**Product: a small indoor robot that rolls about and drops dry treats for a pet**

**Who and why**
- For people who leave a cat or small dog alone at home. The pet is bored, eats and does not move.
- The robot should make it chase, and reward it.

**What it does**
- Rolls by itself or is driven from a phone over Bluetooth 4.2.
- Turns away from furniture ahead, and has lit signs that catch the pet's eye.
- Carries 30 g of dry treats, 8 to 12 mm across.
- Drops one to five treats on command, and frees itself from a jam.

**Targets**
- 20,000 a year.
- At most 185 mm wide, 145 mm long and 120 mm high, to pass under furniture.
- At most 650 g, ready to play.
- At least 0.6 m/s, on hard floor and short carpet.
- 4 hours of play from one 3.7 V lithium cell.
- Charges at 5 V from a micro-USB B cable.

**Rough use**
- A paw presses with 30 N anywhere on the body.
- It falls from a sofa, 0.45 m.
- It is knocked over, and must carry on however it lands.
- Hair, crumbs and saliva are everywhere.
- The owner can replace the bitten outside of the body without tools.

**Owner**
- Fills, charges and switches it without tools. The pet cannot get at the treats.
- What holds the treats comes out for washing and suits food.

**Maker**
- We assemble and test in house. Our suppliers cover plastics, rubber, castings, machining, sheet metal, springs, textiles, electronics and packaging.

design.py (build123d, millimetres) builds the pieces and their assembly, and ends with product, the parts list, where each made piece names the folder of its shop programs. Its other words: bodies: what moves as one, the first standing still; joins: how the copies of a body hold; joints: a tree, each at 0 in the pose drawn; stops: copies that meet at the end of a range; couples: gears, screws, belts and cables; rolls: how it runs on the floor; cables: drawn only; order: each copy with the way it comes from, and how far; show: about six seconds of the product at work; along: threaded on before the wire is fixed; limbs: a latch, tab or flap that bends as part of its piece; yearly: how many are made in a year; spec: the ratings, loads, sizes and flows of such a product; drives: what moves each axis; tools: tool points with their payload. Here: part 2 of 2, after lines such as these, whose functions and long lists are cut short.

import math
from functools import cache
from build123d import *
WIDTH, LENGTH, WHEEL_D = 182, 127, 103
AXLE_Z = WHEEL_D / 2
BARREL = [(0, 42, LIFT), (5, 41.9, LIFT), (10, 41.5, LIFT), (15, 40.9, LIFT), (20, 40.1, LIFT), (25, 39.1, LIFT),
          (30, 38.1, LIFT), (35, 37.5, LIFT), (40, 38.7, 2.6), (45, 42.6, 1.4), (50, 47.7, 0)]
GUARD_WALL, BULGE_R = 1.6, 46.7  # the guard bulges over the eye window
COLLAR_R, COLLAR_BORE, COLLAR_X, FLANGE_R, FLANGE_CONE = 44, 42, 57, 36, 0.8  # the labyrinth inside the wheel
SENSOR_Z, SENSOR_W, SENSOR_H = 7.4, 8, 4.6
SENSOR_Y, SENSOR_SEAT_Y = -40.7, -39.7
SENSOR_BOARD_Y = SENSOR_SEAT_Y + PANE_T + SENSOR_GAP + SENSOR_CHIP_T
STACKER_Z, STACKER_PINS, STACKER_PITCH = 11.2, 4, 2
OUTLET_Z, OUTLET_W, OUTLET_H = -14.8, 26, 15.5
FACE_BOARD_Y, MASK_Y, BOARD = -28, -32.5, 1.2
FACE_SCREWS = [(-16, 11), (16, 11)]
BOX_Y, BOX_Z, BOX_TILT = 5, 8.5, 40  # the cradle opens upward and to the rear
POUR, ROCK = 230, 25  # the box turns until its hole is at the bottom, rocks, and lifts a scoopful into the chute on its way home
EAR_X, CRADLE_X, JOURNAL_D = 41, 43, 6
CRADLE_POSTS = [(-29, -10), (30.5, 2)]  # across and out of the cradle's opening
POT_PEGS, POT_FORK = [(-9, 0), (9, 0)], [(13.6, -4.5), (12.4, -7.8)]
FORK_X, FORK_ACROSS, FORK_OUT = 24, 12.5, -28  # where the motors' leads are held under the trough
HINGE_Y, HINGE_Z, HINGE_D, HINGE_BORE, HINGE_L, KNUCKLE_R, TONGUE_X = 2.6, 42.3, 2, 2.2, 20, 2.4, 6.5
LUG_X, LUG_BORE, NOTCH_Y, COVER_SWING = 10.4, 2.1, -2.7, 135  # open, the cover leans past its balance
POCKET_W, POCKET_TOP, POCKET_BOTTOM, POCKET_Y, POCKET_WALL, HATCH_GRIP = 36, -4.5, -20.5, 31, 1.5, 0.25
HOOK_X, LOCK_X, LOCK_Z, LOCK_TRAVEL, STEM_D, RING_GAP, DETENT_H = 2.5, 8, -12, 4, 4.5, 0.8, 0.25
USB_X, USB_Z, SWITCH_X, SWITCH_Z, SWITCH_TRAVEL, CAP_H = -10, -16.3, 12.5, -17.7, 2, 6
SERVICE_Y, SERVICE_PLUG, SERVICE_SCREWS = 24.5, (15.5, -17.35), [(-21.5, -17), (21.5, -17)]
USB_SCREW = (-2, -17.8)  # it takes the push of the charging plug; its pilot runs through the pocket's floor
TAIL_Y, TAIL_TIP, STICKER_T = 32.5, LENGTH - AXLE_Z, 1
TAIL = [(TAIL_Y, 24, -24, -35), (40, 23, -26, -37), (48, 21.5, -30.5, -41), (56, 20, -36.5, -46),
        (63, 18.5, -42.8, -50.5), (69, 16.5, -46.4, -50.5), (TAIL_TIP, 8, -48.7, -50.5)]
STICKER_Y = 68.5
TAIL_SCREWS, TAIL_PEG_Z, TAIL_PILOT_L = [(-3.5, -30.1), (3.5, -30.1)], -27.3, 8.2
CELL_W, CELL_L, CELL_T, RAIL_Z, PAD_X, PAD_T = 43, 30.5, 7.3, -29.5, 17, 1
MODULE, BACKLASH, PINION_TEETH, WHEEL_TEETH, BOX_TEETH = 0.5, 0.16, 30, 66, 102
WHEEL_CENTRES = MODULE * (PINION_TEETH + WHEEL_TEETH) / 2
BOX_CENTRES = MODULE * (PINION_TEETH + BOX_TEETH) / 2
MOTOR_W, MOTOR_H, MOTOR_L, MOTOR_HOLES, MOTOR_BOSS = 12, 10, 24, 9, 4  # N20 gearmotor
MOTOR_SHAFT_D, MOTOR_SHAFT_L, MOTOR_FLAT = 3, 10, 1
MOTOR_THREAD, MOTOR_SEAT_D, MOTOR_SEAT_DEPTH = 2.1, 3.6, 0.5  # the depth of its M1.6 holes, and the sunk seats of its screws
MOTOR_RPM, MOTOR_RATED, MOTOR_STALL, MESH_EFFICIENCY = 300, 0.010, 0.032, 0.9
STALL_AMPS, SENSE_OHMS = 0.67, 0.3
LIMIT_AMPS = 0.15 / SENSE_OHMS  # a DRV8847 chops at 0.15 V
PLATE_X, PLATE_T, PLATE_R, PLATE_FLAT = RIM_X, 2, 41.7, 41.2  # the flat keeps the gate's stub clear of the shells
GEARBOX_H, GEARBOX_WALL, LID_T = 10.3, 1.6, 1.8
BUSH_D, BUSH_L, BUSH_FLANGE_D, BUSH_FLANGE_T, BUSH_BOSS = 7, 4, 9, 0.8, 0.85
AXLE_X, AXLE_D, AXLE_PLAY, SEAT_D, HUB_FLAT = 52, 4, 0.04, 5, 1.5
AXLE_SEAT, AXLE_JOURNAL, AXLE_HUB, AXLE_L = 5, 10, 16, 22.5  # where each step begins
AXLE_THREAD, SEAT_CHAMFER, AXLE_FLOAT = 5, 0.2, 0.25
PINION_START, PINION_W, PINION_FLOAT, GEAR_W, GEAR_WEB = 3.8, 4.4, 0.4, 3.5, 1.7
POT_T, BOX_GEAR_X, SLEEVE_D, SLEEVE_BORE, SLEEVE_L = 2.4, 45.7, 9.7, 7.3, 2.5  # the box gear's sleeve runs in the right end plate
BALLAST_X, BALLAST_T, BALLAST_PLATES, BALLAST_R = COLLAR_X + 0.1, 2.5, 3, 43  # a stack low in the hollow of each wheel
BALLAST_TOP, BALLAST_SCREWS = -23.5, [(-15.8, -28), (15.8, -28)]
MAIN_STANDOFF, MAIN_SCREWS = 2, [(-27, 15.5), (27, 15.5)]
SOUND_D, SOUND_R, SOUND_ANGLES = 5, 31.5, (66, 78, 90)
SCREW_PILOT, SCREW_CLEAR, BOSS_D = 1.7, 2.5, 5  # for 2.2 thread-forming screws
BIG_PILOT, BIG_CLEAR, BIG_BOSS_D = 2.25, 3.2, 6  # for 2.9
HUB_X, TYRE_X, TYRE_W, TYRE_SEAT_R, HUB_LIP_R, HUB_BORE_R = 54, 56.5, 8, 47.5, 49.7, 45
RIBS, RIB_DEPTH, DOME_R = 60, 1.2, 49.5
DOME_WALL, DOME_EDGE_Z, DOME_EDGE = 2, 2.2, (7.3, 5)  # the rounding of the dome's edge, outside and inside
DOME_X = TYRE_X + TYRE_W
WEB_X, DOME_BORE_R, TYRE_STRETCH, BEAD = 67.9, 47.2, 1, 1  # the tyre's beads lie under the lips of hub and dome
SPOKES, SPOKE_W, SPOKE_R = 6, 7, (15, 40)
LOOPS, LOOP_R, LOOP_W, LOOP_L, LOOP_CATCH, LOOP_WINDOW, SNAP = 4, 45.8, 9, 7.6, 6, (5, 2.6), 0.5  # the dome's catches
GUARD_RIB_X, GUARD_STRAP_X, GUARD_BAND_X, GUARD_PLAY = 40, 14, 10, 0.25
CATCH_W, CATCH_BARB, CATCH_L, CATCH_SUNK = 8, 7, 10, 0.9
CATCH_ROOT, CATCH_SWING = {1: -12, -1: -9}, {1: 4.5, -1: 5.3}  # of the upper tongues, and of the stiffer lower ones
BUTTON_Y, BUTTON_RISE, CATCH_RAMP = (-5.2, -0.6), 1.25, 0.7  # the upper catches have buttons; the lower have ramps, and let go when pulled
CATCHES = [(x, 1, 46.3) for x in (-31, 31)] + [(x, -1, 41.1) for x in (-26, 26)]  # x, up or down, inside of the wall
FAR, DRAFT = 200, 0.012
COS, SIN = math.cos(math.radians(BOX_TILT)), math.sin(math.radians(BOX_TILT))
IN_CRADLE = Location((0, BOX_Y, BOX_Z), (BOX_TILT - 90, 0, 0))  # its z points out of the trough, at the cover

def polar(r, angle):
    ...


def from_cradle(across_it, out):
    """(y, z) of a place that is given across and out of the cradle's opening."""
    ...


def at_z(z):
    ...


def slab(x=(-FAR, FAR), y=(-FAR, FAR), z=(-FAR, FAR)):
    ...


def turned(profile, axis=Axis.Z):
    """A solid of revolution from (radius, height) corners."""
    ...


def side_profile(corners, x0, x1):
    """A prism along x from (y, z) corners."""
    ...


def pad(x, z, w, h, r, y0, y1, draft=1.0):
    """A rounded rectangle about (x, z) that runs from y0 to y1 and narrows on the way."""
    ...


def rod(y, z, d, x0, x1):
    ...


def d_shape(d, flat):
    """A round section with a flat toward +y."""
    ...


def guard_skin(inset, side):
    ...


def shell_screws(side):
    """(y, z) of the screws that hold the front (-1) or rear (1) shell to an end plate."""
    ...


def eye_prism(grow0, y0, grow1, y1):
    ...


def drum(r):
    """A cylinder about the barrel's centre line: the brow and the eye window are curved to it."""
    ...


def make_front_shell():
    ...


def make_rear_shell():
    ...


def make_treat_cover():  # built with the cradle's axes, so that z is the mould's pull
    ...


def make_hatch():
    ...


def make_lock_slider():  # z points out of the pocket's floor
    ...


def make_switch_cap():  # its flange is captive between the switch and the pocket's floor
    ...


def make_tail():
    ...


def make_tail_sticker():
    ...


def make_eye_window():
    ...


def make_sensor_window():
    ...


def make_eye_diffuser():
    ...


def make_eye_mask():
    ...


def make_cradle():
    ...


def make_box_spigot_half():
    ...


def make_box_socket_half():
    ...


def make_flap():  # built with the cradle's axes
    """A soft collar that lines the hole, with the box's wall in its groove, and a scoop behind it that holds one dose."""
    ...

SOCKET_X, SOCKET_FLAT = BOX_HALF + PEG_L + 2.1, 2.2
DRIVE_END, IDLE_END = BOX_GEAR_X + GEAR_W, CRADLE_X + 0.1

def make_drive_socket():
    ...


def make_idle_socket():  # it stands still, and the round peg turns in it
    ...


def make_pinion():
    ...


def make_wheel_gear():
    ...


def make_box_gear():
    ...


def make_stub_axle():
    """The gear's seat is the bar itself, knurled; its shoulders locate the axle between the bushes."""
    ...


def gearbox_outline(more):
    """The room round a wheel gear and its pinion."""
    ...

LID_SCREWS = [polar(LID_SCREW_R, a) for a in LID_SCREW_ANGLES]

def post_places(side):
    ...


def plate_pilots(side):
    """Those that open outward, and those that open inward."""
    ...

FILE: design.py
def end_plate(side):
    """z = 0 is the inner face; the gearbox stands outward, in the hollow of the wheel."""
    shell_places = shell_screws(1) + shell_screws(-1)
    with BuildPart() as gearbox:
        for mode, more, taper in ((Mode.ADD, GEARBOX_WALL, 0.7), (Mode.SUBTRACT, -0.1, -0.7)):
            for z, grow in ((PLATE_T, more), (GEARBOX_H, more - (GEARBOX_H - PLATE_T) * math.tan(math.radians(taper)))):
                with BuildSketch(at_z(z)):
                    add(gearbox_outline(grow))
            loft(ruled=True, mode=mode)
    with BuildPart() as plate:
        add(turned([(0, 0), (PLATE_R, 0), (PLATE_R, PLATE_T - FLANGE_CONE * (PLATE_R - FLANGE_R) / (COLLAR_BORE - FLANGE_R)), (FLANGE_R, PLATE_T), (0, PLATE_T)]))
        add(slab(y=(PLATE_FLAT, FAR)), mode=Mode.SUBTRACT)
        add(gearbox.part)
        for places, d, z, height in ((LID_SCREWS, BOSS_D, PLATE_T, GEARBOX_H - PLATE_T), (BALLAST_SCREWS, BIG_BOSS_D, 0, -5),
                                     (BALLAST_SCREWS, BIG_BOSS_D, PLATE_T, BALLAST_X - PLATE_X - PLATE_T),
                                     (shell_places, BOSS_D, 0, -4), ([(0, 0)], BUSH_D + 3.6, PLATE_T, BUSH_BOSS), ([(0, 0)], BUSH_D + 3.6, 0, -1),
                                     (post_places(side), BOSS_D + 2.6, 0, -1.2)):
            with BuildSketch(at_z(z)):
                with Locations(*places):
                    Circle(d / 2)
            extrude(amount=height, taper=1)
        with BuildSketch():  # the cradle's posts are located in these rings
            with Locations(*post_places(side)):
                Circle(BOSS_D / 2 + 0.05)
        extrude(amount=-2, mode=Mode.SUBTRACT)
        with BuildSketch():  # the motor's pocket
            with Locations((0, -WHEEL_CENTRES)):
                RectangleRounded(MOTOR_W + 2.8, MOTOR_H + 2.8, 1.3)
                Rectangle(MOTOR_W + 0.2, MOTOR_H + 0.2, mode=Mode.SUBTRACT)
        extrude(amount=-2)
        if side > 0:  # a post keeps the box motor's pinion on its shaft
            with BuildSketch():
                with Locations(from_cradle(0, -BOX_CENTRES - 6)):
                    Circle(1.3)
            extrude(amount=EAR_X + PINION_START + PINION_W + PINION_FLOAT - PLATE_X, taper=1)
            r, top = SLEEVE_D / 2 + 0.06, BOX_GEAR_X + GEAR_W + 0.4 - PLATE_X  # the box gear's outer bearing
            add(turned([(r, 0), (r, top + 0.3), (r + 0.3, top), (r + 1.3, top), (r + 1.36, 0)]).moved(Location((BOX_Y, BOX_Z))))
        else:  # the main board's bosses, and holes that let its buzzer be heard through the wheel's gap
            with BuildSketch():
                with Locations(*(polar(SOUND_R, a) for a in SOUND_ANGLES)):
                    Circle(SOUND_D / 2)
            extrude(amount=PLATE_T, mode=Mode.SUBTRACT)
            for z, height in ((0, -MAIN_STANDOFF), (PLATE_T, 2.5)):
                with BuildSketch(at_z(z)):
                    with Locations(*MAIN_SCREWS):
                        Circle(BOSS_D / 2)
                extrude(amount=height, taper=1)
        with BuildSketch():
            for places, d in ((post_places(side), SCREW_CLEAR), ([(0, 0)], BUSH_D - 0.06), ([(0, -WHEEL_CENTRES)], MOTOR_BOSS + 0.05),
                              ([(s * MOTOR_HOLES / 2, -WHEEL_CENTRES) for s in (1, -1)], 1.8)):
                with Locations(*places):
                    Circle(d / 2)
        extrude(amount=GEARBOX_H + 1, both=True, mode=Mode.SUBTRACT)
        with BuildSketch(at_z(PLATE_T)):  # the seats of the motor's screws
            with Locations(*((s * MOTOR_HOLES / 2, -WHEEL_CENTRES) for s in (1, -1))):
                Circle(MOTOR_SEAT_D / 2)
        extrude(amount=-MOTOR_SEAT_DEPTH, mode=Mode.SUBTRACT)
        add([hole for holes in plate_pilots(side) for hole in holes], mode=Mode.SUBTRACT)
        seat = PLATE_T + BUSH_BOSS
        add(turned([(0, seat), (BUSH_D / 2 + 0.3, seat), (BUSH_D / 2 - 0.1, seat - 0.4), (0, seat - 0.4)]), mode=Mode.SUBTRACT)
    return plate.part


def make_right_end_plate():
    return end_plate(1)


def make_left_end_plate():
    return end_plate(-1)


OUTER_BUSH_X = AXLE_X + AXLE_JOURNAL + AXLE_FLOAT + BUSH_FLANGE_T
LID_X = PLATE_X + GEARBOX_H


def make_gear_cover():
    seat = OUTER_BUSH_X - LID_X
    with BuildPart() as lid:
        with BuildSketch():
            add(gearbox_outline(GEARBOX_WALL))
            for x, y in LID_SCREWS:
                SlotCenterPoint((0.9 * x, 0.9 * y), (x, y), BOSS_D + 1)
            with Locations(*LID_SCREWS):
                Circle(SCREW_CLEAR / 2, mode=Mode.SUBTRACT)
        extrude(amount=LID_T)
        with BuildSketch():  # the lip locates it in the gearbox
            add(gearbox_outline(-0.06))
            add(gearbox_outline(-1.1), mode=Mode.SUBTRACT)
        extrude(amount=-1.2)
        with BuildSketch():  # this ring keeps the pinion on its shaft
            with Locations((0, -WHEEL_CENTRES)):
                Circle(3.1)
                Circle(1.9, mode=Mode.SUBTRACT)
        extrude(amount=PINION_START + PINION_W + PINION_FLOAT - GEARBOX_H)
        add(turned([(0, seat), (BUSH_D / 2 + 1.8, seat), (BUSH_D / 2 + 2.5, 0), (BUSH_D / 2 + 2.5, LID_T), (BUSH_D / 2 + 2.4, seat + BUSH_L), (0, seat + BUSH_L)]))
        add(turned([(0, seat), (BUSH_D / 2 + 0.3, seat), (BUSH_D / 2 - 0.03, seat + 0.33), (BUSH_D / 2 - 0.03, 9), (0, 9)]), mode=Mode.SUBTRACT)
    return lid.part


def make_felt_washer():
    with BuildPart() as washer:
        with BuildSketch():
            Circle(5.75)
            Circle(AXLE_D / 2 + 0.1, mode=Mode.SUBTRACT)
        extrude(amount=1)
    return washer.part


def make_ballast():
    with BuildPart() as ballast:
        with BuildSketch() as outline:
            Circle(BALLAST_R)
            with Locations((0, BALLAST_TOP)):
                Rectangle(2 * BALLAST_R + 2, BALLAST_R, align=(Align.CENTER, Align.MAX), mode=Mode.INTERSECT)
            with Locations((0, -WHEEL_CENTRES)):  # the notch round the gearbox
                Circle(MODULE * PINION_TEETH / 2 + GEARBOX_WALL + 1.9, mode=Mode.SUBTRACT)
            fillet(outline.vertices().group_by(Axis.Y)[-1], 1.5)
            with Locations(*BALLAST_SCREWS):
                Circle(BIG_CLEAR / 2, mode=Mode.SUBTRACT)
        extrude(amount=BALLAST_T)
    return ballast.part


def make_cell_pad():
    with BuildPart() as foam:
        with BuildSketch():
            RectangleRounded(6, CELL_L - 2, 1)
        extrude(amount=PAD_T)
    return foam.part


# ---------------------------------------------------------------- wheels

def round_the_wheel(shape):
    return [Rot(0, 0, 360 * k / LOOPS) * shape for k in range(LOOPS)]


def loop_notch():
    """The room in the hub's rim for one of the dome's catches."""
    return slab((-LOOP_W / 2 - 0.3, LOOP_W / 2 + 0.3), (LOOP_R - 0.1, FAR), (DOME_X - HUB_X - LOOP_L - 0.2, WEB_X - HUB_X + 3))


def loop_window():
    return slab((-LOOP_WINDOW[0] / 2, LOOP_WINDOW[0] / 2), (LOOP_R - 0.5, FAR), (-LOOP_CATCH, LOOP_WINDOW[1] - LOOP_CATCH))


def make_wheel_hub():  # z = 0 is the inner edge of the rim
    tyre, dome, web, end = TYRE_X - HUB_X, DOME_X - HUB_X, WEB_X - HUB_X, AXLE_X + AXLE_L - HUB_X
    catch, half = dome - LOOP_CATCH + 0.2, LOOP_WINDOW[0] / 2 - 0.2
    barb = side_profile([(LOOP_R - 0.3, catch), (LOOP_R + SNAP, catch), (LOOP_R + SNAP, catch + 0.8), (LOOP_R - 0.1, catch + 2.4), (LOOP_R - 0.3, catch + 2.4)], -half, half)
    with BuildPart() as hub:
        add(turned([(HUB_BORE_R + 0.2, 0), (HUB_LIP_R - 0.8, 0), (HUB_LIP_R, 0.8), (HUB_LIP_R, tyre), (TYRE_SEAT_R + BEAD + 0.1, tyre),
                    (TYRE_SEAT_R + BEAD + 0.05, tyre - BEAD), (TYRE_SEAT_R + 0.05, tyre - BEAD), (TYRE_SEAT_R - 0.05, dome + BEAD), (DOME_BORE_R - 0.1, dome + BEAD),
                    (DOME_BORE_R - 0.15, dome + 2.2), (46, web), (43.3, web + 1.8),
                    (4.5, web + 1.8), (4.3, end + 1.8), (1.15, end + 1.8), (1.15, web), (42.6, web), (HUB_BORE_R - 0.8, dome + 1.5),
                    (HUB_BORE_R - 0.65, tyre + 1.5), (HUB_BORE_R, tyre + 0.3)]))
        add(round_the_wheel(loop_notch()), mode=Mode.SUBTRACT)
        add(round_the_wheel(barb))
        with BuildSketch(at_z(web)) as windows:
            Circle(SPOKE_R[1])
            Circle(SPOKE_R[0], mode=Mode.SUBTRACT)
            with PolarLocations(SPOKE_R[1] / 2, SPOKES):
                Rectangle(SPOKE_R[1] + 2, SPOKE_W, mode=Mode.SUBTRACT)
            fillet(windows.vertices(), 2.5)
        extrude(amount=2, mode=Mode.SUBTRACT)
        for a in range(0, 360, 360 // SPOKES):  # a rib on each spoke
            with BuildSketch(Plane.XZ.rotated((0, 0, a)).offset(-0.55)):
                Polygon((4, web + 1), (38, web + 1), (38, web + 2.2), (4, web + 4.8), align=None)
            extrude(amount=1.1)
        with BuildSketch(at_z(web)):
            add(d_shape(AXLE_D, HUB_FLAT + 0.02))
        extrude(amount=end - web, mode=Mode.SUBTRACT)
        add(turned([(0, web), (AXLE_D / 2 + 0.4, web), (AXLE_D / 2, web + 0.4), (0, web + 0.4)]), mode=Mode.SUBTRACT)
    return hub.part


def dome_arcs(r, edge, crown):
    """Two arcs of the dome's section: its rounded edge, and the sphere about the wheel's axis that this runs into."""
    x, rise = r - edge, crown - DOME_EDGE_Z
    ball = (x * x + rise * rise - edge * edge) / (2 * (rise - edge))
    turn = math.degrees(math.atan2(ball - rise, x))
    rim = [(x + a, DOME_EDGE_Z + b) for a, b in (polar(edge, t) for t in (0, turn / 2, turn))]
    a, b = polar(ball, 45 + turn / 2)
    return [rim, [rim[-1], (a, crown - ball + b), (0, crown)]]


def make_wheel_dome():  # z = 0 is its mouth; it has no flat, so that the robot can't stand on it
    height = WIDTH / 2 - DOME_X
    outside = dome_arcs(DOME_R, DOME_EDGE[0], height)
    inside = dome_arcs(DOME_BORE_R - 0.05, DOME_EDGE[1], height - DOME_WALL)
    with BuildPart() as loop:  # it lies under the tyre and hooks over a barb of the hub
        with BuildSketch(at_z(6)):
            with Locations((0, LOOP_R - 0.08)):
                Rectangle(LOOP_W, 4, align=(Align.CENTER, Align.MIN))
        extrude(amount=-LOOP_L - 6, taper=0.7)
        add(turned([(0, -LOOP_L), (TYRE_SEAT_R - 0.15, -LOOP_L), (TYRE_SEAT_R - 0.05, 0), (TYRE_SEAT_R - 0.05, 3), (LOOP_R + 0.3, 6), (0, 6)]), mode=Mode.INTERSECT)
        add(loop_window(), mode=Mode.SUBTRACT)
    with BuildPart() as dome:
        with BuildSketch(Plane.XZ):
            with BuildLine():
                for arc in outside + inside:
                    ThreePointArc(*arc)
                Line((0, height), (0, height - DOME_WALL))
                Polyline(inside[0][0], (DOME_BORE_R, BEAD), (TYRE_SEAT_R + BEAD, BEAD), (TYRE_SEAT_R + BEAD + 0.03, 0), (DOME_R - 0.2, 0),
                         (DOME_R + 0.03, 0.6), outside[0][0])
            make_face()
        revolve(axis=Axis.Z)
        add(round_the_wheel(loop.part))
    return dome.part


def make_tyre():
    """As moulded: it is stretched over the seat, which lifts its beads into the grooves of hub and dome."""
    r, bore = WHEEL_D / 2, TYRE_SEAT_R - TYRE_STRETCH
    with BuildPart() as tyre:
        with BuildSketch(Plane.XZ) as section:
            with Locations((bore, 0)):
                Rectangle(r - bore, TYRE_W, align=Align.MIN)
            fillet(section.vertices().group_by(Axis.X)[-1], 1.4)
        revolve(axis=Axis.Z)
        with BuildSketch():
            with PolarLocations(r - RIB_DEPTH + 1.6, RIBS, start_angle=180 / RIBS):
                Circle(1.6)
        extrude(amount=TYRE_W, mode=Mode.SUBTRACT)
        add(turned([(bore, -BEAD), (bore + BEAD, -BEAD), (bore + BEAD, TYRE_W + BEAD), (bore, TYRE_W + BEAD)]))
    return tyre.part


# ---------------------------------------------------------------- guard case

def barrel_at(x):
    """Radius and lift of the barrel between two rows."""
    a, b = next((a, b) for a, b in zip(BARREL, BARREL[1:]) if abs(x) <= b[0])
    return [u + (v - u) * (abs(x) - a[0]) / (b[0] - a[0]) for u, v in zip(a[1:], b[1:])]


def ring_rib(x, side, z=(-60, 60), start=0):
    """A rib that centres the guard on the barrel, between two heights; it is thinnest where it starts."""
    r, lift = max(barrel_at(x - 1), barrel_at(x + 1))
    with BuildPart() as rib:
        add(pad(x, sum(z) / 2, 1.45 + 2 * DRAFT * (55 - start), z[1] - z[0], 0, side * 55, side * (start - 1), math.degrees(DRAFT)))
        add(rod(0, lift, 2 * (r + GUARD_PLAY), -FAR, FAR), mode=Mode.SUBTRACT)
    return rib.part


def guard_half(side, inside):
    ribs = [rib for s in (1, -1) for rib in (ring_rib(s * GUARD_RIB_X, side), ring_rib(s * GUARD_STRAP_X, side, (37.5, 60)))]
    with BuildPart() as room:
        add(guard_skin(GUARD_WALL, side))
        add(ribs + inside, mode=Mode.SUBTRACT)
    with BuildPart() as half:
        add(guard_skin(0, side))
        add(room.part, mode=Mode.SUBTRACT)
        add(slab(y=(0, -side * FAR)), mode=Mode.SUBTRACT)
    return half.part


def eye_bulge():
    """The guard's bulge over the eye window, still solid; it is rooted in the middle of the guard's wall."""
    with BuildPart() as bulge:
        add(eye_prism(3.9, -15, 3.5, -50))
        add(drum(BULGE_R), mode=Mode.INTERSECT)
        add(drum(BULGE_R - 2.3), mode=Mode.SUBTRACT)
    return bulge.part


def guard_openings():
    """The room under the bulge, and the openings for sensor and treats."""
    return [eye_prism(2.3, -15, 1.9, -50) & drum(BULGE_R - GUARD_WALL), pad(0, SENSOR_Z, 14.4, 10.4, 4, -50, -35),
            pad(0, OUTLET_Z - 0.3, OUTLET_W + 3.4, OUTLET_H + 2.4, 7.5, -50, -28)]


def catch_blank(x, s, z):
    """The drafted bar that a catch and its root are cut from."""
    return pad(x, s * (z + 2.25), CATCH_W + 0.5, 10, 0, -20, CATCH_L, math.degrees(DRAFT))


def catch_reliefs():
    """The room over each tongue and round its button, and the slits beside it."""
    rooms = []
    for x, s, z in CATCHES:
        with BuildPart() as room:
            add(slab((x - CATCH_W / 2 - 1.4, x + CATCH_W / 2 + 1.4), (CATCH_ROOT[s], CATCH_BARB + (CATCH_RAMP if s < 0 else 0)), (s * (z - 2), s * FAR)))
            add(catch_blank(x, s, z) & slab(z=(0, s * (z - CATCH_SUNK))), mode=Mode.SUBTRACT)
            if s > 0:
                with BuildSketch(at_z(z - CATCH_SUNK)):
                    with Locations((x, sum(BUTTON_Y) / 2)):
                        RectangleRounded(CATCH_W - 1, BUTTON_Y[1] - BUTTON_Y[0], 1)
                extrude(amount=CATCH_SUNK + BUTTON_RISE, taper=5, mode=Mode.SUBTRACT)
        rooms.append(room.part)
    return rooms


def make_front_guard():
    ribs = [rib for s in (1, -1) for rib in (ring_rib(s * GUARD_STRAP_X, -1, (-60, -26)), ring_rib(s * GUARD_BAND_X, -1, (-4.5, 13), 38))]
    with BuildPart() as guard:
        add(guard_half(-1, ribs + [catch_blank(*catch) for catch in CATCHES]))
        add(eye_bulge())
        add(guard_openings() + catch_reliefs(), mode=Mode.SUBTRACT)
        for x, s, z in CATCHES:  # tongues with barbs
            crest, foot = (CATCH_BARB, CATCH_BARB) if s > 0 else (CATCH_BARB + CATCH_RAMP, CATCH_BARB - 0.3)
            corners = [(0, -4), (CATCH_L, -4), (CATCH_L, -CATCH_SUNK), (crest + 0.6, 0.4), (crest, 0.4), (foot, -CATCH_SUNK), (0, -CATCH_SUNK)]
            add(side_profile([(y, s * (z + h)) for y, h in corners], x - CATCH_W, x + CATCH_W) & catch_blank(x, s, z))
    return guard.part


def catch_windows():
    return [slab((x - CATCH_W / 2 - 0.3, x + CATCH_W / 2 + 0.3), (CATCH_BARB - 0.3, CATCH_L + 0.5), (s * (z - 2), s * FAR)) for x, s, z in CATCHES]


def tail_notch():
    return pad(0, -43, TAIL[0][1] + 3.6, 42, 9, 50, -1)


def make_rear_guard():
    with BuildPart() as guard:
        add(guard_half(1, []))
        add([tail_notch(), *catch_windows()], mode=Mode.SUBTRACT)
    return guard.part


# ---------------------------------------------------------------- boards

MAIN_OUTLINE = [(-32, -8.5), (32, -8.5), (32, 19), (21, 19), (21, 32), (-14, 32), (-14, 19), (-32, 19)]
PLUGS = {"J4": -22.5, "J3": -16, "J2": -9.5, "J5": 12}  # along the main board's lower edge; plugged before its end plate goes on
REAR_PLUGS = {"J1": -1.9, "J6": 8.1}  # up its rear edge, facing the open back of the robot
FACE_PLUG = (-27, 2.2)
FACE_OUTLINE = [(-21, 7.5), (21, 7.5), (21, 27), (-21, 27)]
SENSOR_OUTLINE = [(-7, 4), (7, 4), (7, 13), (-7, 13)]
SERVICE_OUTLINE = [(-25, -22), (25, -22), (25, -12.7), (-25, -12.7)]


def board(outline, holes):
    with BuildPart() as part:
        with BuildSketch() as shape:
            Polygon(*outline, align=None)
            fillet(shape.vertices(), 1)
            for hole in holes:
                with Locations(hole):
                    Circle(SCREW_CLEAR / 2, mode=Mode.SUBTRACT)
        extrude(amount=BOARD)
    return part.part


def make_main_board():
    return board(MAIN_OUTLINE, MAIN_SCREWS)


def make_face_board():
    return board(FACE_OUTLINE, FACE_SCREWS)


def make_sensor_board():
    return board(SENSOR_OUTLINE, [])


def make_service_board():  # it looks to the rear, so its x runs against the robot's
    return board(SERVICE_OUTLINE, [(-x, z) for x, z in (*SERVICE_SCREWS, USB_SCREW)])


# ---------------------------------------------------------------- bought parts

def make_gearmotor():
    with BuildPart() as motor:
        with BuildSketch():  # the gearbox
            Rectangle(MOTOR_W, MOTOR_H)
        extrude(amount=-9)
        with BuildSketch(at_z(-9)):  # the can
            Circle(MOTOR_W / 2)
            Rectangle(MOTOR_W, MOTOR_H, mode=Mode.INTERSECT)
        extrude(amount=9 - MOTOR_L)
        with BuildSketch(at_z(-MOTOR_L)):  # the rear bearing and the two terminals
            Circle(2.5)
            with Locations((-4, 0), (4, 0)):
                Rectangle(0.4, 1.5)
        extrude(amount=-1.2)
        with BuildSketch():
            Circle(MOTOR_BOSS / 2)
        extrude(amount=0.7)
        with BuildSketch(at_z(0.7)):
            Circle(MOTOR_SHAFT_D / 2 + 0.02)
        extrude(amount=-8.7, mode=Mode.SUBTRACT)
        with BuildSketch():
            with Locations((-MOTOR_HOLES / 2, 0), (MOTOR_HOLES / 2, 0)):
                Circle(0.8)
        extrude(amount=-MOTOR_THREAD, mode=Mode.SUBTRACT)
    return motor.part


def make_gearmotor_shaft():
    with BuildPart() as shaft:
        add(turned([(0, -7.95), (MOTOR_SHAFT_D / 2, -7.95), (MOTOR_SHAFT_D / 2, MOTOR_SHAFT_L - 0.3), (MOTOR_SHAFT_D / 2 - 0.3, MOTOR_SHAFT_L), (0, MOTOR_SHAFT_L)]))
        add(slab(y=(MOTOR_FLAT, 9), z=(2, FAR)), mode=Mode.SUBTRACT)
    return shaft.part


def make_angle_sensor():
    with BuildPart() as case:
        with BuildSketch():
            RectangleRounded(14, 15, 2)
            SlotOverall(22, 4.4)
            Circle(4.55, mode=Mode.SUBTRACT)
            with Locations(*POT_PEGS):
                Circle(1, mode=Mode.SUBTRACT)
        extrude(amount=POT_T)
    return case.part


def make_angle_sensor_rotor():
    with BuildPart() as rotor:
        with BuildSketch(at_z(0.25)):
            Circle(4.5)
            add(d_shape(JOURNAL_D, SOCKET_FLAT + 0.03), mode=Mode.SUBTRACT)
        extrude(amount=BOX_GEAR_X - CRADLE_X - 0.25)
    return rotor.part


def make_switch():
    with BuildPart() as case:
        with BuildSketch():
            Rectangle(9, 3.6)
        extrude(amount=3.5)
        with BuildSketch(at_z(3.5)):
            Rectangle(1.5 + SWITCH_TRAVEL, 1.6)
        extrude(amount=-1.5, mode=Mode.SUBTRACT)
    return case.part


def make_switch_knob():
    with BuildPart() as knob:
        with BuildSketch(at_z(2.05)):
            Rectangle(1.5, 1.5)
        extrude(amount=3.75)
    return knob.part


def make_stacker():  # the pins' ends, which are soldered into both boards, are left off
    length = FACE_BOARD_Y - SENSOR_BOARD_Y - BOARD
    with BuildPart() as stacker:
        with BuildSketch(at_z(0), at_z(length - 1.5)):
            Rectangle(STACKER_PINS * STACKER_PITCH, STACKER_PITCH)
        extrude(amount=1.5)
        with BuildSketch():
            with GridLocations(STACKER_PITCH, 0, STACKER_PINS, 1):
                Rectangle(0.5, 0.5)
        extrude(amount=length)
    return stacker.part


def make_cell():
    with BuildPart() as cell:
        Box(CELL_W, CELL_L, CELL_T, align=(Align.CENTER, Align.CENTER, Align.MIN))
        fillet(cell.edges().filter_by(Axis.X), 1.5)
    return cell.part


def make_bush():  # z = 0 is the underside of its flange
    r = AXLE_D / 2
    return turned([(r, BUSH_FLANGE_T), (BUSH_FLANGE_D / 2, BUSH_FLANGE_T), (BUSH_FLANGE_D / 2, 0), (BUSH_D / 2, 0),
                   (BUSH_D / 2, 0.3 - BUSH_L), (BUSH_D / 2 - 0.3, -BUSH_L), (r, -BUSH_L)])


def make_screw(d, length, head_d, head_h, pointed=True):
    tip = [(0.1 * d, -length), (d / 2, 0.8 * d - length)] if pointed else [(0.38 * d, -length), (d / 2, 0.12 * d - length)]
    with BuildPart() as screw:
        add(turned([(0, -length), *tip, (d / 2, 0), (head_d / 2, 0), (head_d / 2, 0.5 * head_h), (head_d / 3.1, head_h), (0, head_h)]))
        with BuildSketch(at_z(head_h)):
            Rectangle(head_d / 2, d / 5)
            Rectangle(d / 5, head_d / 2)
        extrude(amount=-head_h / 2, mode=Mode.SUBTRACT)
    return screw.part


def make_washer(bore, outside, t):
    return turned([(bore / 2, 0), (outside / 2, 0), (outside / 2, t), (bore / 2, t)])


def make_hinge_pin():
    r = HINGE_D / 2
    return turned([(0, 0), (r - 0.2, 0), (r, 0.2), (r, HINGE_L - 0.2), (r - 0.2, HINGE_L), (0, HINGE_L)])


def make_o_ring():
    with BuildPart() as ring:
        Torus(STEM_D / 2 + 0.5, 0.5)
    return ring.part


# ---------------------------------------------------------------- assembly

BODY = Location((0, 0, AXLE_Z))
SIDES = (1, -1)  # copy 1 is on the right, copy 2 on the left


def outward(s, x, y=0.0, z=0.0):
    """A place on side s whose z points outward along the axle."""
    return BODY * Location(Plane((s * x, y, z), x_dir=(0, s, 0), z_dir=(s, 0, 0)))


def inward(s, x, y=0.0, z=0.0):
    return BODY * Location(Plane((s * x, y, z), x_dir=(0, -s, 0), z_dir=(-s, 0, 0)))


def on_box(s, x, across_it=0.0, out=0.0):
    """The same along the box's axis; its y points at the cover."""
    return outward(s, x, *from_cradle(across_it, out)) * Rot(0, 0, s * (BOX_TILT - 90))


def facing(way, x, y, z):
    """A place whose z points to the rear (1) or to the front (-1), with its y upward."""
    return BODY * Location(Plane((x, y, z), x_dir=(-way, 0, 0), z_dir=(0, way, 0)))


if __name__ == "__main__":
    hub, dome, tyre, axle, bush = make_wheel_hub(), make_wheel_dome(), make_tyre(), make_stub_axle(), make_bush()
    motor, shaft, pinion, wheel_gear = make_gearmotor(), make_gearmotor_shaft(), make_pinion(), make_wheel_gear()
    lid, felt, ballast, foam, washer = make_gear_cover(), make_felt_washer(), make_ballast(), make_cell_pad(), make_washer(3.2, 7, 0.5)
    short_screw, screw, shell_screw, long_screw = (make_screw(2.2, length, 4.2, 1.8) for length in (5, 6.5, 8, 9.5))
    tail_screw, ballast_screw = (make_screw(2.9, length, 5.5, 2.4) for length in (9.5, 16))
    motor_screw, hub_screw = make_screw(1.6, 3, 3.2, 1.3, False), make_screw(2, 6, 4, 1.6, False)
    motors = [outward(s, PLATE_X, 0, -WHEEL_CENTRES) for s in SIDES] + [on_box(1, EAR_X, 0, -BOX_CENTRES)]
    main_x, stem_y = PLATE_X - MAIN_STANDOFF, POCKET_Y - POCKET_WALL - RING_GAP
    knob_x = SWITCH_X + SWITCH_TRAVEL / 2
    assembly = Compound(children=[
        BODY * IN_CRADLE * make_cradle(),  # Cradle-1
        BODY * make_front_shell(),  # Front shell-1
        BODY * make_rear_shell(),  # Rear shell-1
        BODY * IN_CRADLE * make_treat_cover(),  # Treat cover-1
        outward(1, -HINGE_L / 2, HINGE_Y, HINGE_Z) * make_hinge_pin(),  # Hinge pin-1
        facing(1, LOCK_X, POCKET_Y, LOCK_Z) * Rot(0, 0, 180) * make_lock_slider(),  # Lock slider-1
        facing(1, LOCK_X, stem_y + RING_GAP / 2, LOCK_Z) * make_o_ring(),  # Friction ring-1
        facing(-1, LOCK_X, stem_y, LOCK_Z) * make_washer(2.7, 6, 0.5),  # Slider washer-1
        facing(-1, LOCK_X, stem_y - 0.5, LOCK_Z) * short_screw,  # Slider screw-1
        BODY * make_hatch(),  # Hatch-1
        BODY * make_tail(),  # Tail-1
        Location((0, STICKER_Y, 0)) * make_tail_sticker(),  # Tail sticker-1
        *[facing(-1, x, TAIL_Y - 2, z) * tail_screw for x, z in TAIL_SCREWS],  # Tail screw
        BODY * make_eye_window(),  # Eye window-1
        BODY * make_eye_diffuser(),  # Eye diffuser-1
        BODY * make_eye_mask(),  # Eye mask-1
        facing(1, 0, SENSOR_SEAT_Y, SENSOR_Z) * make_sensor_window(),  # Sensor window-1
        facing(-1, 0, SENSOR_BOARD_Y + BOARD, 0) * make_sensor_board(),  # Sensor board-1
        facing(-1, 0, FACE_BOARD_Y, STACKER_Z) * make_stacker(),  # Board stacker-1
        facing(-1, 0, FACE_BOARD_Y + BOARD, 0) * make_face_board(),  # Face board-1
        *[facing(1, x, FACE_BOARD_Y + BOARD, z) * long_screw for x, z in FACE_SCREWS],  # Face screw
        facing(1, 0, SERVICE_Y - BOARD, 0) * make_service_board(),  # Service board-1
        facing(1, SWITCH_X, SERVICE_Y, SWITCH_Z) * make_switch(),  # Power switch-1
        facing(1, knob_x, SERVICE_Y, SWITCH_Z) * make_switch_knob(),  # Switch knob-1

        facing(1, knob_x, SERVICE_Y + 3.8, SWITCH_Z) * make_switch_cap(),  # Switch cap-1
        inward(-1, main_x) * make_main_board(),  # Main board-1
        *[inward(-1, main_x - BOARD, y, z) * screw for y, z in MAIN_SCREWS],  # Board screw
        *[facing(-1, x, SERVICE_Y - BOARD, z) * screw for x, z in SERVICE_SCREWS],  # Board screw
        facing(-1, USB_SCREW[0], SERVICE_Y - BOARD, USB_SCREW[1]) * screw,  # Board screw-5
        BODY * Location((0, 0, RAIL_Z + PAD_T - 0.1)) * make_cell(),  # Cell-1
        *[BODY * Location((s * PAD_X, 0, RAIL_Z - 0.1)) * foam for s in SIDES],  # Cell pad
        on_box(1, 0) * make_box_spigot_half(),  # Box spigot half-1
        on_box(-1, 0) * make_box_socket_half(),  # Box socket half-1
        BODY * IN_CRADLE * make_flap(),  # Flap-1
        on_box(1, SOCKET_X) * make_drive_socket(),  # Drive socket-1
        on_box(-1, SOCKET_X) * make_idle_socket(),  # Idle socket-1
        on_box(1, CRADLE_X) * make_angle_sensor(),  # Angle sensor-1
        on_box(1, CRADLE_X) * make_angle_sensor_rotor(),  # Angle sensor rotor-1
        on_box(1, BOX_GEAR_X) * make_box_gear(),  # Box gear-1
        *[on_box(s, x) * washer for s, x in ((1, DRIVE_END), (-1, IDLE_END))],  # Socket washer
        *[on_box(s, x + 0.5) * short_screw for s, x in ((1, DRIVE_END), (-1, IDLE_END))],  # Socket screw
        outward(1, PLATE_X) * make_right_end_plate(),  # Right end plate-1
        outward(-1, PLATE_X) * make_left_end_plate(),  # Left end plate-1
        *[outward(s, PLATE_X + PLATE_T, *from_cradle(*p)) * long_screw for s in SIDES for p in CRADLE_POSTS],  # Cradle screw
        *[outward(s, COLLAR_X, y, z) * shell_screw for side in (-1, 1) for s in SIDES for y, z in shell_screws(side)],  # Shell screw
        *[place * motor for place in motors],  # Gearmotor
        *[place * shaft for place in motors],  # Gearmotor shaft
        *[place * Location((0, 0, PINION_START)) * pinion for place in motors],  # Pinion
        *[place * Location((s * MOTOR_HOLES / 2, 0, PLATE_T - MOTOR_SEAT_DEPTH)) * motor_screw for place in motors for s in SIDES],  # Motor screw
        *[outward(s, BALLAST_X + k * BALLAST_T) * ballast for s in SIDES for k in range(BALLAST_PLATES)],  # Ballast
        *[outward(s, BALLAST_X + BALLAST_PLATES * BALLAST_T, y, z) * ballast_screw for s in SIDES for y, z in BALLAST_SCREWS],  # Ballast screw
        *[place * bush for s in SIDES for place in (outward(s, PLATE_X + PLATE_T + BUSH_BOSS), inward(s, OUTER_BUSH_X))],  # Bush
        *[outward(s, AXLE_X) * axle for s in SIDES],  # Stub axle
        *[outward(s, AXLE_X + AXLE_SEAT) * wheel_gear for s in SIDES],  # Wheel gear
        *[outward(s, LID_X) * lid for s in SIDES],  # Gear cover
        *[outward(s, LID_X + LID_T, y, z) * screw for s in SIDES for y, z in LID_SCREWS],  # Cover screw
        *[outward(s, OUTER_BUSH_X + BUSH_L) * felt for s in SIDES],  # Felt washer
        *[outward(s, HUB_X) * hub for s in SIDES],  # Wheel hub
        *[outward(s, AXLE_X + AXLE_L + 1.8) * hub_screw for s in SIDES],  # Hub screw
        *[outward(s, TYRE_X) * tyre for s in SIDES],  # Tyre
        *[outward(s, DOME_X) * dome for s in SIDES],  # Wheel dome
        BODY * make_front_guard(),  # Front guard-1
        BODY * make_rear_guard(),  # Rear guard-1
    ])


# ---------------------------------------------------------------- product

def copies(name, *numbers):
    return [f"{name}-{n}" for n in numbers]


def made(name, material, finish, **more):
    return {name: {"folder": name.lower().replace(" ", "_"), "material": material, "finish": finish, **more}}


def put(what, way, travel):
    return {"put": [what] if isinstance(what, str) else what, "from": list(way), "travel": travel}


def point(x, y, z):
    return [x, y, AXLE_Z + z]


def lead(d, finish, *corners):
    """A lead along straight runs, with a bend of a little over three diameters' radius at each corner."""
    corners = [Vector(point(*c)) for c in corners]
    ways = [(b - a).normalized() for a, b in zip(corners, corners[1:])]
    through = [(corners[0], ways[0])]
    for corner, before, after in zip(corners[1:], ways, ways[1:]):
        reach = max(3.4 * d * math.tan(math.radians(before.get_angle(after)) / 2), 1)
        through += [(corner - before * reach, before), (corner + after * reach, after)]
    through.append((corners[-1], ways[-1]))
    return {"d": d, "finish": finish, "through": [["body", list(at), list(way)] for at, way in through]}


def to_forks(plug, beside, out, end):
    """The corners of a motor's lead from its plug, through the cradle's forks, as far as x = end."""
    y, held = PLUGS[plug] + beside, from_cradle(FORK_ACROSS + beside, FORK_OUT + out)
    return (PLUG_X, y, PLUG_Z), (PLUG_X, y, -15), (-FORK_X - 6, *held), (end, *held)


def end_steps(n, plate):
    """An end plate with its motor, gears and axle."""
    out, back = (SIDES[n - 1], 0, 0), (-SIDES[n - 1], 0, 0)
    return [{"put": [plate]}, put(f"Bush-{2 * n - 1}", out, 15), put([f"Gearmotor-{n}", f"Gearmotor shaft-{n}"], back, 20),
            put(copies("Motor screw", 2 * n - 1, 2 * n), out, 20), put(f"Pinion-{n}", out, 15),
            {"group": f"axle {n}", "steps": [{"put": [f"Stub axle-{n}"]}, put(f"Wheel gear-{n}", out, 22)]}, put(f"@axle {n}", out, 20),
            {"group": f"lid {n}", "steps": [{"put": [f"Gear cover-{n}"]}, put(f"Bush-{2 * n}", back, 10)]}, put(f"@lid {n}", out, 20),
            put(copies("Cover screw", 3 * n - 2, 3 * n - 1, 3 * n), out, 20), put(f"Felt washer-{n}", out, 12)]


def wheel_steps(n):
    """The ballast, and the wheel over it."""
    out = (SIDES[n - 1], 0, 0)
    return [*(put(f"Ballast-{BALLAST_PLATES * (n - 1) + k + 1}", out, 20) for k in range(BALLAST_PLATES)), put(copies("Ballast screw", 2 * n - 1, 2 * n), out, 25),
            put(f"Wheel hub-{n}", out, 30), put(f"Hub screw-{n}", out, 12), put(f"Tyre-{n}", out, 30), put(f"Wheel dome-{n}", out, 25)]


def drive(joint, n, teeth):
    ratio = teeth / PINION_TEETH
    return {"joint": joint, "by": [f"Gearmotor-{n}", f"Gearmotor shaft-{n}"], "rated": round(MOTOR_RATED * ratio * MESH_EFFICIENCY, 3),
            "peak": round(MOTOR_STALL * LIMIT_AMPS / STALL_AMPS * ratio * MESH_EFFICIENCY, 3), "speed": round(6 * MOTOR_RPM / ratio), "brake": False}


def hinge(name, at, **more):
    return {"name": name, "type": "hinge", "on": "body", "moves": name, "at": point(*at), "axis": [1, 0, 0], **more}


def slide(name, at, axis, travel, **more):
    return {"name": name, "type": "slide", "on": "body", "moves": name, "at": point(*at), "axis": list(axis), "range": travel, **more}


RIGHT, LEFT, FRONT, REAR, UP, DOWN, OUT = (1, 0, 0), (-1, 0, 0), (0, -1, 0), (0, 1, 0), (0, 0, 1), (0, 0, -1), (0, COS, SIN)
WHITE, NATURAL, DARK = "#f4f3f5 plastic", "#ecebe4 plastic", "#1c1a28 plastic"
GEARMOTOR = "N20 DC gear motor 3.7 V 0.3 W, 30:1, 300 rpm, stall 32 mN m at 0.67 A"
POT = "hollow-shaft rotary position sensor 10 kohm, endless, 6 mm D bore"
SWITCH = "slide switch DPDT 6 V 0.3 A, 9 x 3.6"
PLUG_X, (PLUG_Y, PLUG_Z) = MAIN_STANDOFF + BOARD + 1.5 - PLATE_X, MAIN_OUTLINE[1]
MOTOR_TAG_X, TAG_Z = PLATE_X - MOTOR_L - 0.8, 0.75 - WHEEL_CENTRES
COVER_OPEN = {"aside": {"Treat cover-1": [0, 110 * COS, 110 * SIN]}}  # the cover is swung open on its pin for this step

product = {
    "name": "Pet fitness robot with treat dispenser",
    "yearly": 20000,
    "pieces": {
        **made("Front shell", "PC", WHITE), **made("Rear shell", "PC", WHITE), **made("Treat cover", "PC", WHITE),
        **made("Tail", "PC", WHITE), **made("Tail sticker", "felt", "grey felt"), **made("Hatch", "TPU", WHITE),
        **made("Lock slider", "acetal (POM)", "#b4c8f0 plastic"), **made("Switch cap", "ABS", "#b4c8f0 plastic"),
        **made("Eye window", "PC", DARK), **made("Sensor window", "PC", "black plastic"),
        **made("Eye diffuser", "PC", "#2cc0ee plastic"),
        **made("Eye mask", "ABS", "black plastic"),
        **made("Cradle", "ABS", "#4a4650 plastic"), **made("Flap", "silicone", "#b4c8f0 rubber"),
        **made("Box spigot half", "PP", NATURAL), **made("Box socket half", "PP", NATURAL),
        **made("Drive socket", "acetal (POM)", NATURAL), **made("Idle socket", "acetal (POM)", NATURAL),
        **made("Right end plate", "PC-ABS", "light grey plastic"), **made("Left end plate", "PC-ABS", "light grey plastic"),
        **made("Gear cover", "ABS", "light grey plastic"), **made("Pinion", "PA6", "black plastic"),
        **made("Wheel gear", "acetal (POM)", NATURAL), **made("Box gear", "acetal (POM)", NATURAL),
        **made("Stub axle", "stainless steel 303", "stainless steel",
               threads=[{"male": False, "d": 2, "pitch": 0.4, "from": [0, 0, AXLE_L], "to": [0, 0, AXLE_L - AXLE_THREAD]}]),
        **made("Felt washer", "felt", "grey felt"), **made("Ballast", "steel DC01", "zinc steel"), **made("Cell pad", "foam", "black foam"),
        **made("Wheel hub", "PC", WHITE), **made("Wheel dome", "PC", WHITE), **made("Tyre", "silicone", "#b4c8f4 rubber"),
        **made("Front guard", "PC", "clear"), **made("Rear guard", "PC", "clear"),
        **made("Main board", "FR4", "green"), **made("Face board", "FR4", "green"), **made("Service board", "FR4", "green"),
        **made("Sensor board", "FR4", "green"),
        "Board stacker": {"bought": "board stacker pin header 1 x 4, 2.0 pitch, 8.3 stack", "finish": "black plastic", "material": "PBT-GF30", "grams": 0.2},
        "Gearmotor": {"bought": GEARMOTOR, "finish": "steel", "material": "steel", "grams": 9,
                      "threads": [{"male": False, "d": 1.6, "pitch": 0.35, "from": [s * MOTOR_HOLES / 2, 0, 0], "to": [s * MOTOR_HOLES / 2, 0, -MOTOR_THREAD]} for s in SIDES]},
        "Gearmotor shaft": {"bought": GEARMOTOR, "finish": "steel", "material": "steel", "grams": 1},
        "Angle sensor": {"bought": POT, "finish": "black plastic", "material": "PBT-GF30", "grams": 0.8},
        "Angle sensor rotor": {"bought": POT, "finish": "white plastic", "material": "acetal (POM)", "grams": 0.2},
        "Power switch": {"bought": SWITCH, "finish": "steel", "material": "steel", "grams": 0.4},
        "Switch knob": {"bought": SWITCH, "finish": "black plastic", "material": "PA6", "grams": 0.02},
        "Cell": {"bought": "lithium-polymer cell 703040, 3.7 V 800 mAh, with protection circuit and NTC thermistor", "finish": "aluminium", "grams": 16},
        "Bush": {"bought": "flanged sintered bronze bush 4 x 7 x 4, oiled", "finish": "bronze", "material": "sintered bronze", "grams": 1},
        "Hinge pin": {"bought": "ISO2338 2x20"}, "Friction ring": {"bought": "ORING 4.5x1"},
        "Slider washer": {"bought": "ISO7089 M2.5"}, "Socket washer": {"bought": "ISO7089 M3"},
        "Motor screw": {"bought": "ISO7045 M1.6x3"}, "Hub screw": {"bought": "ISO7045 M2x6"},  # both with a nylon locking patch
        "Ballast screw": {"bought": "TAPPING 2.9x16"}, "Tail screw": {"bought": "TAPPING 2.9x9.5"},
        **{name: {"bought": "TAPPING 2.2x5"} for name in ("Slider screw", "Socket screw")},
        **{name: {"bought": "TAPPING 2.2x6.5"} for name in ("Board screw", "Cover screw")}, "Shell screw": {"bought": "TAPPING 2.2x8"},
        **{name: {"bought": "TAPPING 2.2x9.5"} for name in ("Face screw", "Cradle screw")},
    },
    "bodies": {
        "body": ["Cradle-1"],
        **{f"{side} wheel": [f"{name}-{n}" for name in ("Stub axle", "Wheel gear", "Wheel hub", "Hub screw", "Tyre", "Wheel dome")]
           for n, side in ((1, "right"), (2, "left"))},
        **{f"{name} motor": [f"Gearmotor shaft-{n}", f"Pinion-{n}"] for n, name in ((1, "right"), (2, "left"), (3, "box"))},
        # The box is lifted out at its home angle; while it turns, the guide shuts its key in the drive socket, and its round peg runs in the idle socket
        "treat box": ["Box spigot half-1", "Box socket half-1", "Flap-1", "Drive socket-1", "Box gear-1", "Angle sensor rotor-1", "Socket washer-1", "Socket screw-1"],
        "cover": ["Treat cover-1"],
        "lock": ["Lock slider-1", "Friction ring-1", "Slider washer-1", "Slider screw-1"],
        "switch": ["Switch knob-1", "Switch cap-1"],
        "hatch": ["Hatch-1"], "front guard": ["Front guard-1"], "rear guard": ["Rear guard-1"],
    },
    "joins": [
        # The fits only centre bushes and gears: flanges, flats, knurls and stops carry the load, and the tyres are stretched on
        *[[f"Bush-{n}", seat, "press"] for n, seat in ((1, "Right end plate-1"), (2, "Gear cover-1"), (3, "Left end plate-1"), (4, "Gear cover-2"))],
        *[[f"Pinion-{n}", f"Gearmotor shaft-{n}", "press"] for n in (1, 2, 3)],
        *[[f"{a}-{n}", f"{b}-{n}", how] for n in (1, 2) for a, b, how in
          (("Wheel gear", "Stub axle", "press"), ("Tyre", "Wheel hub", "press"), ("Wheel dome", "Wheel hub", "snap"), ("Felt washer", "Gear cover", "glue"))],
        *[[f"Cell pad-{n}", other, "glue"] for n in (1, 2) for other in ("Rear shell-1", "Cell-1")],
        ["Eye window-1", "Front shell-1", "glue"], ["Sensor window-1", "Front shell-1", "glue"], ["Tail sticker-1", "Tail-1", "glue"],
        ["Board stacker-1", "Face board-1", "solder"], ["Board stacker-1", "Sensor board-1", "solder"],
        ["Power switch-1", "Service board-1", "solder"], ["Box spigot half-1", "Box socket half-1", "snap"],
        ["Flap-1", "Box spigot half-1", "press"], ["Flap-1", "Box socket half-1", "press"],
    ],
    "joints": [
        hinge("right wheel", (AXLE_X + AXLE_SEAT, 0, 0)), hinge("left wheel", (-AXLE_X - AXLE_SEAT, 0, 0)), hinge("treat box", (0, BOX_Y, BOX_Z)),
        hinge("right motor", (PLATE_X, 0, -WHEEL_CENTRES)), hinge("left motor", (-PLATE_X, 0, -WHEEL_CENTRES)),
        hinge("box motor", (EAR_X, *from_cradle(0, -BOX_CENTRES))),
        # The guard's halves are clipped to each other, and the hatch is squeezed into its pocket; they come right off
        slide("front guard", (0, -44, 0), FRONT, [0, 60], loose=True, after={f"catch {n}": CATCH_SWING[s] for n, (_, s, _) in enumerate(CATCHES, 1)}),
        slide("rear guard", (0, 44, 0), REAR, [0, 80], loose=True, after={"front guard": 60}),
        slide("hatch", (0, POCKET_Y, LOCK_Z), REAR, [0, 15], loose=True, after={"rear guard": 80}),
        slide("lock", (LOCK_X, POCKET_Y, LOCK_Z), RIGHT, [0, LOCK_TRAVEL], holds_by=["Friction ring-1", "Rear shell-1"]),
        slide("switch", (SWITCH_X, SERVICE_Y + 3, SWITCH_Z), RIGHT, [-SWITCH_TRAVEL, 0], holds_by=["Switch knob-1", "Power switch-1"]),
        hinge("cover", (0, HINGE_Y, HINGE_Z), range=[0, COVER_SWING], after={"lock": LOCK_TRAVEL}, holds_by=["Lock slider-1", "Treat cover-1"]),
    ],
    "stops": [
        *[{"joint": "lock", "at": at, "between": ["Lock slider-1", "Rear shell-1"]} for at in (0, LOCK_TRAVEL)],
        *[{"joint": "switch", "at": at, "between": ["Switch knob-1", "Power switch-1"]} for at in (-SWITCH_TRAVEL, 0)],
        {"joint": "cover", "at": 0, "between": ["Treat cover-1", "Rear shell-1"]},
        {"joint": "cover", "at": COVER_SWING, "between": ["Treat cover-1", "Front shell-1"]},
    ],
    "couples": [
        {"follows": "right motor", "drive": "right wheel", "ratio": -WHEEL_TEETH / PINION_TEETH, "between": ["Pinion-1", "Wheel gear-1"]},
        {"follows": "left motor", "drive": "left wheel", "ratio": -WHEEL_TEETH / PINION_TEETH, "between": ["Pinion-2", "Wheel gear-2"]},
        {"follows": "box motor", "drive": "treat box", "ratio": -BOX_TEETH / PINION_TEETH, "between": ["Pinion-3", "Box gear-1"]},
    ],
    "drives": [drive("right wheel", 1, WHEEL_TEETH), drive("left wheel", 2, WHEEL_TEETH), drive("treat box", 3, BOX_TEETH)],
    "tools": [{"on": "Box spigot half-1", "at": point(0, BOX_Y, BOX_Z - 10), "payload_kg": 0.03}],
    "rolls": {"along": list(FRONT), "wheels": [["right wheel", "Tyre-1"], ["left wheel", "Tyre-2"]]},
    "limbs": [{"name": f"catch {n}", "of": "Front guard-1", "at": point(x, CATCH_ROOT[s], s * (z - 1.9)), "axis": [-s, 0, 0], "range": [0, CATCH_SWING[s]],
               "box": [[x - CATCH_W / 2 - 0.4, CATCH_ROOT[s] + 0.05, s * z - 4], [x + CATCH_W / 2 + 0.4, CATCH_L + 1, s * z + 4]]}
              for n, (x, s, z) in enumerate(CATCHES, 1)],
    # Rails
    #   VBAT   cell, 3.7 V (3.0 to 4.2), 0.2 A in play, 1.7 A with all motors at their limit: cell lead to J1 of the main board and its 2 A fuse F1
    #   VBUS   micro-USB, 5 V, 0.3 A: the service board's charger, which watches the cell's thermistor and feeds VBAT through J6
    #   VSYS   VBAT behind the transistor Q1, which the slide switch works through the service lead: off cuts all drives
    #   +3V0   regulator U4, 3.0 V, 30 mA: controller, inertial chip, angle sensor; the range sensor has its own on the face board
    # Loads
    #   left and right wheel motor   DRV8847 U3, each bridge limited to 0.5 A, leads from J2 and J3
    #   box motor                    DRV8847 U5, limited to 0.5 A, leads from J4
    #   angle sensor                 analogue input of U1, lead from J5
    #   range sensor, eye lamps      I2C of U1, face lead from J7; the lamps have a constant-current driver on VSYS, 30 mA; the stacker leads on to the sensor board
    # The controller reads each motor's current: it turns a wheel off after 0.5 s at the limit, and backs the box away from a caught treat.
    # With their inputs low the wheels coast. Braking and reversing are held to 15 mN m a wheel, which the ballast bears.
    # The leads of cell and service board are long enough to be plugged with the rear shell 60 mm off; their slack lies by the left end plate.
    # Hot-melt holds the leads in the cradle's forks and on the motors' cans; it isn't drawn
    "cables": [
        *[lead(0.9, colour, (PLUG_X, y, PLUG_Z), (PLUG_X, y, -14.5), (-39, y, -15.5), (-MOTOR_TAG_X, tag, -17.5), (-MOTOR_TAG_X, tag, TAG_Z))
          for colour, y, tag in (("red rubber", PLUGS["J2"] - 0.5, -4), ("black rubber", PLUGS["J2"] + 0.5, 4))],
        lead(0.9, "red rubber", *to_forks("J3", -0.5, -1.2, MOTOR_TAG_X), (MOTOR_TAG_X, -4, TAG_Z)),
        lead(0.9, "black rubber", *to_forks("J3", 0.5, -1.2, MOTOR_TAG_X), (MOTOR_TAG_X, 4, -18.6), (MOTOR_TAG_X, 4, TAG_Z)),
        *[lead(0.9, colour, *to_forks("J4", k, 0, x), (x, *from_cradle(8, -BOX_CENTRES)), (x + 0.4, *from_cradle(tag, -BOX_CENTRES)))
          for colour, k, x, tag in (("red rubber", -0.5, 15, -4), ("black rubber", 0.5, 15.6, 4.6))],
        *[lead(1.1, colour, (PLUG_X + 1, PLUG_Y, REAR_PLUGS["J1"] + 2 * k), (PLUG_X + 1, 37.2 + 1.2 * k, REAR_PLUGS["J1"] + 2 * k),
               (PLUG_X + 1, 33 + 1.2 * k, -14 - 0.5 * k), (-45 - 0.5 * k, 24 + 1.2 * k, -22 - 0.5 * k), (-36, 19 + 1.2 * k, -22.6),
               (-31 + 1.2 * k, 17 + 1.2 * k, -22.6), (-28.5 + 1.2 * k, 9.5 + 1.3 * k, -22.6), (-CELL_W / 2, 9.5 + 1.3 * k, -22.6))
          for colour, k in (("red rubber", -1), ("black rubber", 0), ("white rubber", 1))],
        lead(1.4, "grey rubber", (PLUG_X, PLUGS["J5"], PLUG_Z), (PLUG_X, PLUGS["J5"], -15), (-20, 15, -19.5), (20, 15, -19.5),
             (CRADLE_X + 1.2, 12, -14.5), (CRADLE_X + 1.2, *from_cradle(7, -4))),
        lead(1.6, "grey rubber", (PLUG_X, PLUG_Y, REAR_PLUGS["J6"]), (PLUG_X, 38.5, REAR_PLUGS["J6"]), (-45, 36.5, -7), (-45, 29, -17.5),
             (-41, 22, -20.5), (-27, 19.5, -18), (-16, 19.5, -18.5), (-7, 19.5, -29.5),
             (2, SERVICE_Y - BOARD - 1.5, SERVICE_PLUG[1]), (SERVICE_PLUG[0] - 2.5, SERVICE_Y - BOARD - 1.5, SERVICE_PLUG[1])),
        # The face lead runs pin for pin (red VSYS, black GND, blue SDA, yellow SCL), with half a twist where it rises
        *[lead(0.7, f"{colour} rubber", (PLUG_X + 2.8, FACE_PLUG[0], FACE_PLUG[1] + k), (-39 + 0.8 * k, FACE_PLUG[0], FACE_PLUG[1] + k),
               (-38.5 + 0.8 * k, -26, -11 + 0.8 * k), (-29 - 0.8 * k, -26, -11 + 0.8 * k), (-28, -26 + 1.5 * k, 5),
               (-27 + 0.8 * k, FACE_BOARD_Y + BOARD + 1.5, 21 - k), (-19, FACE_BOARD_Y + BOARD + 1.5, 21 - k))
          for k, colour in ((-1.5, "yellow"), (-0.5, "blue"), (0.5, "black"), (1.5, "red"))],
    ],
    "order": [
        {"put": ["Cradle-1"]},
        {"put": ["Drive socket-1"], "path": [[-14, 0, 0], [0, 50 * COS, 50 * SIN]]},
        {"put": ["Idle socket-1"], "path": [[8, 0, 0], [0, 50 * COS, 50 * SIN]]},
        put("Socket washer-2", LEFT, 15), put("Socket screw-2", LEFT, 15),
        put(["Angle sensor-1", "Angle sensor rotor-1"], RIGHT, 15),
        put(["Gearmotor-3", "Gearmotor shaft-3"], (0, -COS, -SIN), 25), put(copies("Motor screw", 5, 6), RIGHT, 15),
        put("Pinion-3", RIGHT, 15), put("Box gear-1", RIGHT, 15), put("Socket washer-1", RIGHT, 15), put("Socket screw-1", RIGHT, 15),
        {"group": "right end", "steps": end_steps(1, "Right end plate-1")},
        put("@right end", RIGHT, 35), put(copies("Cradle screw", 1, 2), RIGHT, 30),
        {"group": "left end", "steps": [*end_steps(2, "Left end plate-1"), put("Main board-1", RIGHT, 30), put(copies("Board screw", 1, 2), RIGHT, 30)]},
        put("@left end", LEFT, 35), put(copies("Cradle screw", 3, 4), LEFT, 30),
        {"group": "front", "steps": [
            {"put": ["Front shell-1"]}, put("Eye window-1", FRONT, 20), put("Sensor window-1", REAR, 45), put("Eye mask-1", REAR, 45),
            put("Eye diffuser-1", REAR, 45),
            {"group": "face", "steps": [{"put": ["Face board-1"]}, put("Board stacker-1", FRONT, 10), put("Sensor board-1", FRONT, 10)]},
            put("@face", REAR, 45), put(copies("Face screw", 1, 2), REAR, 40)]},
        put("@front", FRONT, 55), put(copies("Shell screw", 1, 2), RIGHT, 25), put(copies("Shell screw", 3, 4), LEFT, 25),
        put("Treat cover-1", OUT, 40), {"put": ["Hinge pin-1"], "path": [[HINGE_L + 1, 0, 0], [0, 0, 15]]},
        {"group": "rear", "steps": [
            {"put": ["Rear shell-1"]},
            {"group": "tail", "steps": [{"put": ["Tail-1"]}, put("Tail sticker-1", DOWN, 10)]}, put("@tail", REAR, 20), put(copies("Tail screw", 1, 2), FRONT, 55),
            put("Lock slider-1", REAR, 20), put("Friction ring-1", FRONT, 50), put("Slider washer-1", FRONT, 50), put("Slider screw-1", FRONT, 50),
            {"group": "service", "steps": [{"put": ["Service board-1"]}, put(["Power switch-1", "Switch knob-1"], REAR, 10), put("Switch cap-1", REAR, 10)]},
            put("@service", FRONT, 50), put(copies("Board screw", 3, 4, 5), FRONT, 50),
            put(copies("Cell pad", 1, 2), UP, 15), {"put": ["Cell-1"], "path": [[0, 0, 8], [0, -40, 0]]}]},
        {**put("@rear", REAR, 70), **COVER_OPEN}, put(copies("Shell screw", 5, 6), RIGHT, 25), put(copies("Shell screw", 7, 8), LEFT, 25),
        *wheel_steps(1), *wheel_steps(2),
        {"group": "box", "steps": [{"put": ["Box socket half-1"]}, put("Flap-1", RIGHT, 20), put("Box spigot half-1", RIGHT, 25)]},
        {"put": ["@box"], "path": [[0, 12 * COS, 12 * SIN], [0, 58 * COS + 2 * SIN, 58 * SIN - 2 * COS]], **COVER_OPEN},
        put("Hatch-1", REAR, 20), put("Rear guard-1", REAR, 80), put("Front guard-1", FRONT, 65),
    ],
    "show": [
        {"light": True, "seconds": 0.3},
        {"move": {"roll": 240}, "seconds": 1.5},
        {"move": {"treat box": POUR}, "seconds": 1},
        {"move": {"treat box": POUR - ROCK}, "seconds": 0.3},
        {"move": {"treat box": POUR}, "seconds": 0.3},
        {"move": {"treat box": 0}, "seconds": 1},
        {"move": {"roll": 0}, "seconds": 1.5},
    ],
    "spec": {"size": [WIDTH, LENGTH, WHEEL_D], "grams": 520, "volts": 3.7, "run_hours": 4},
}
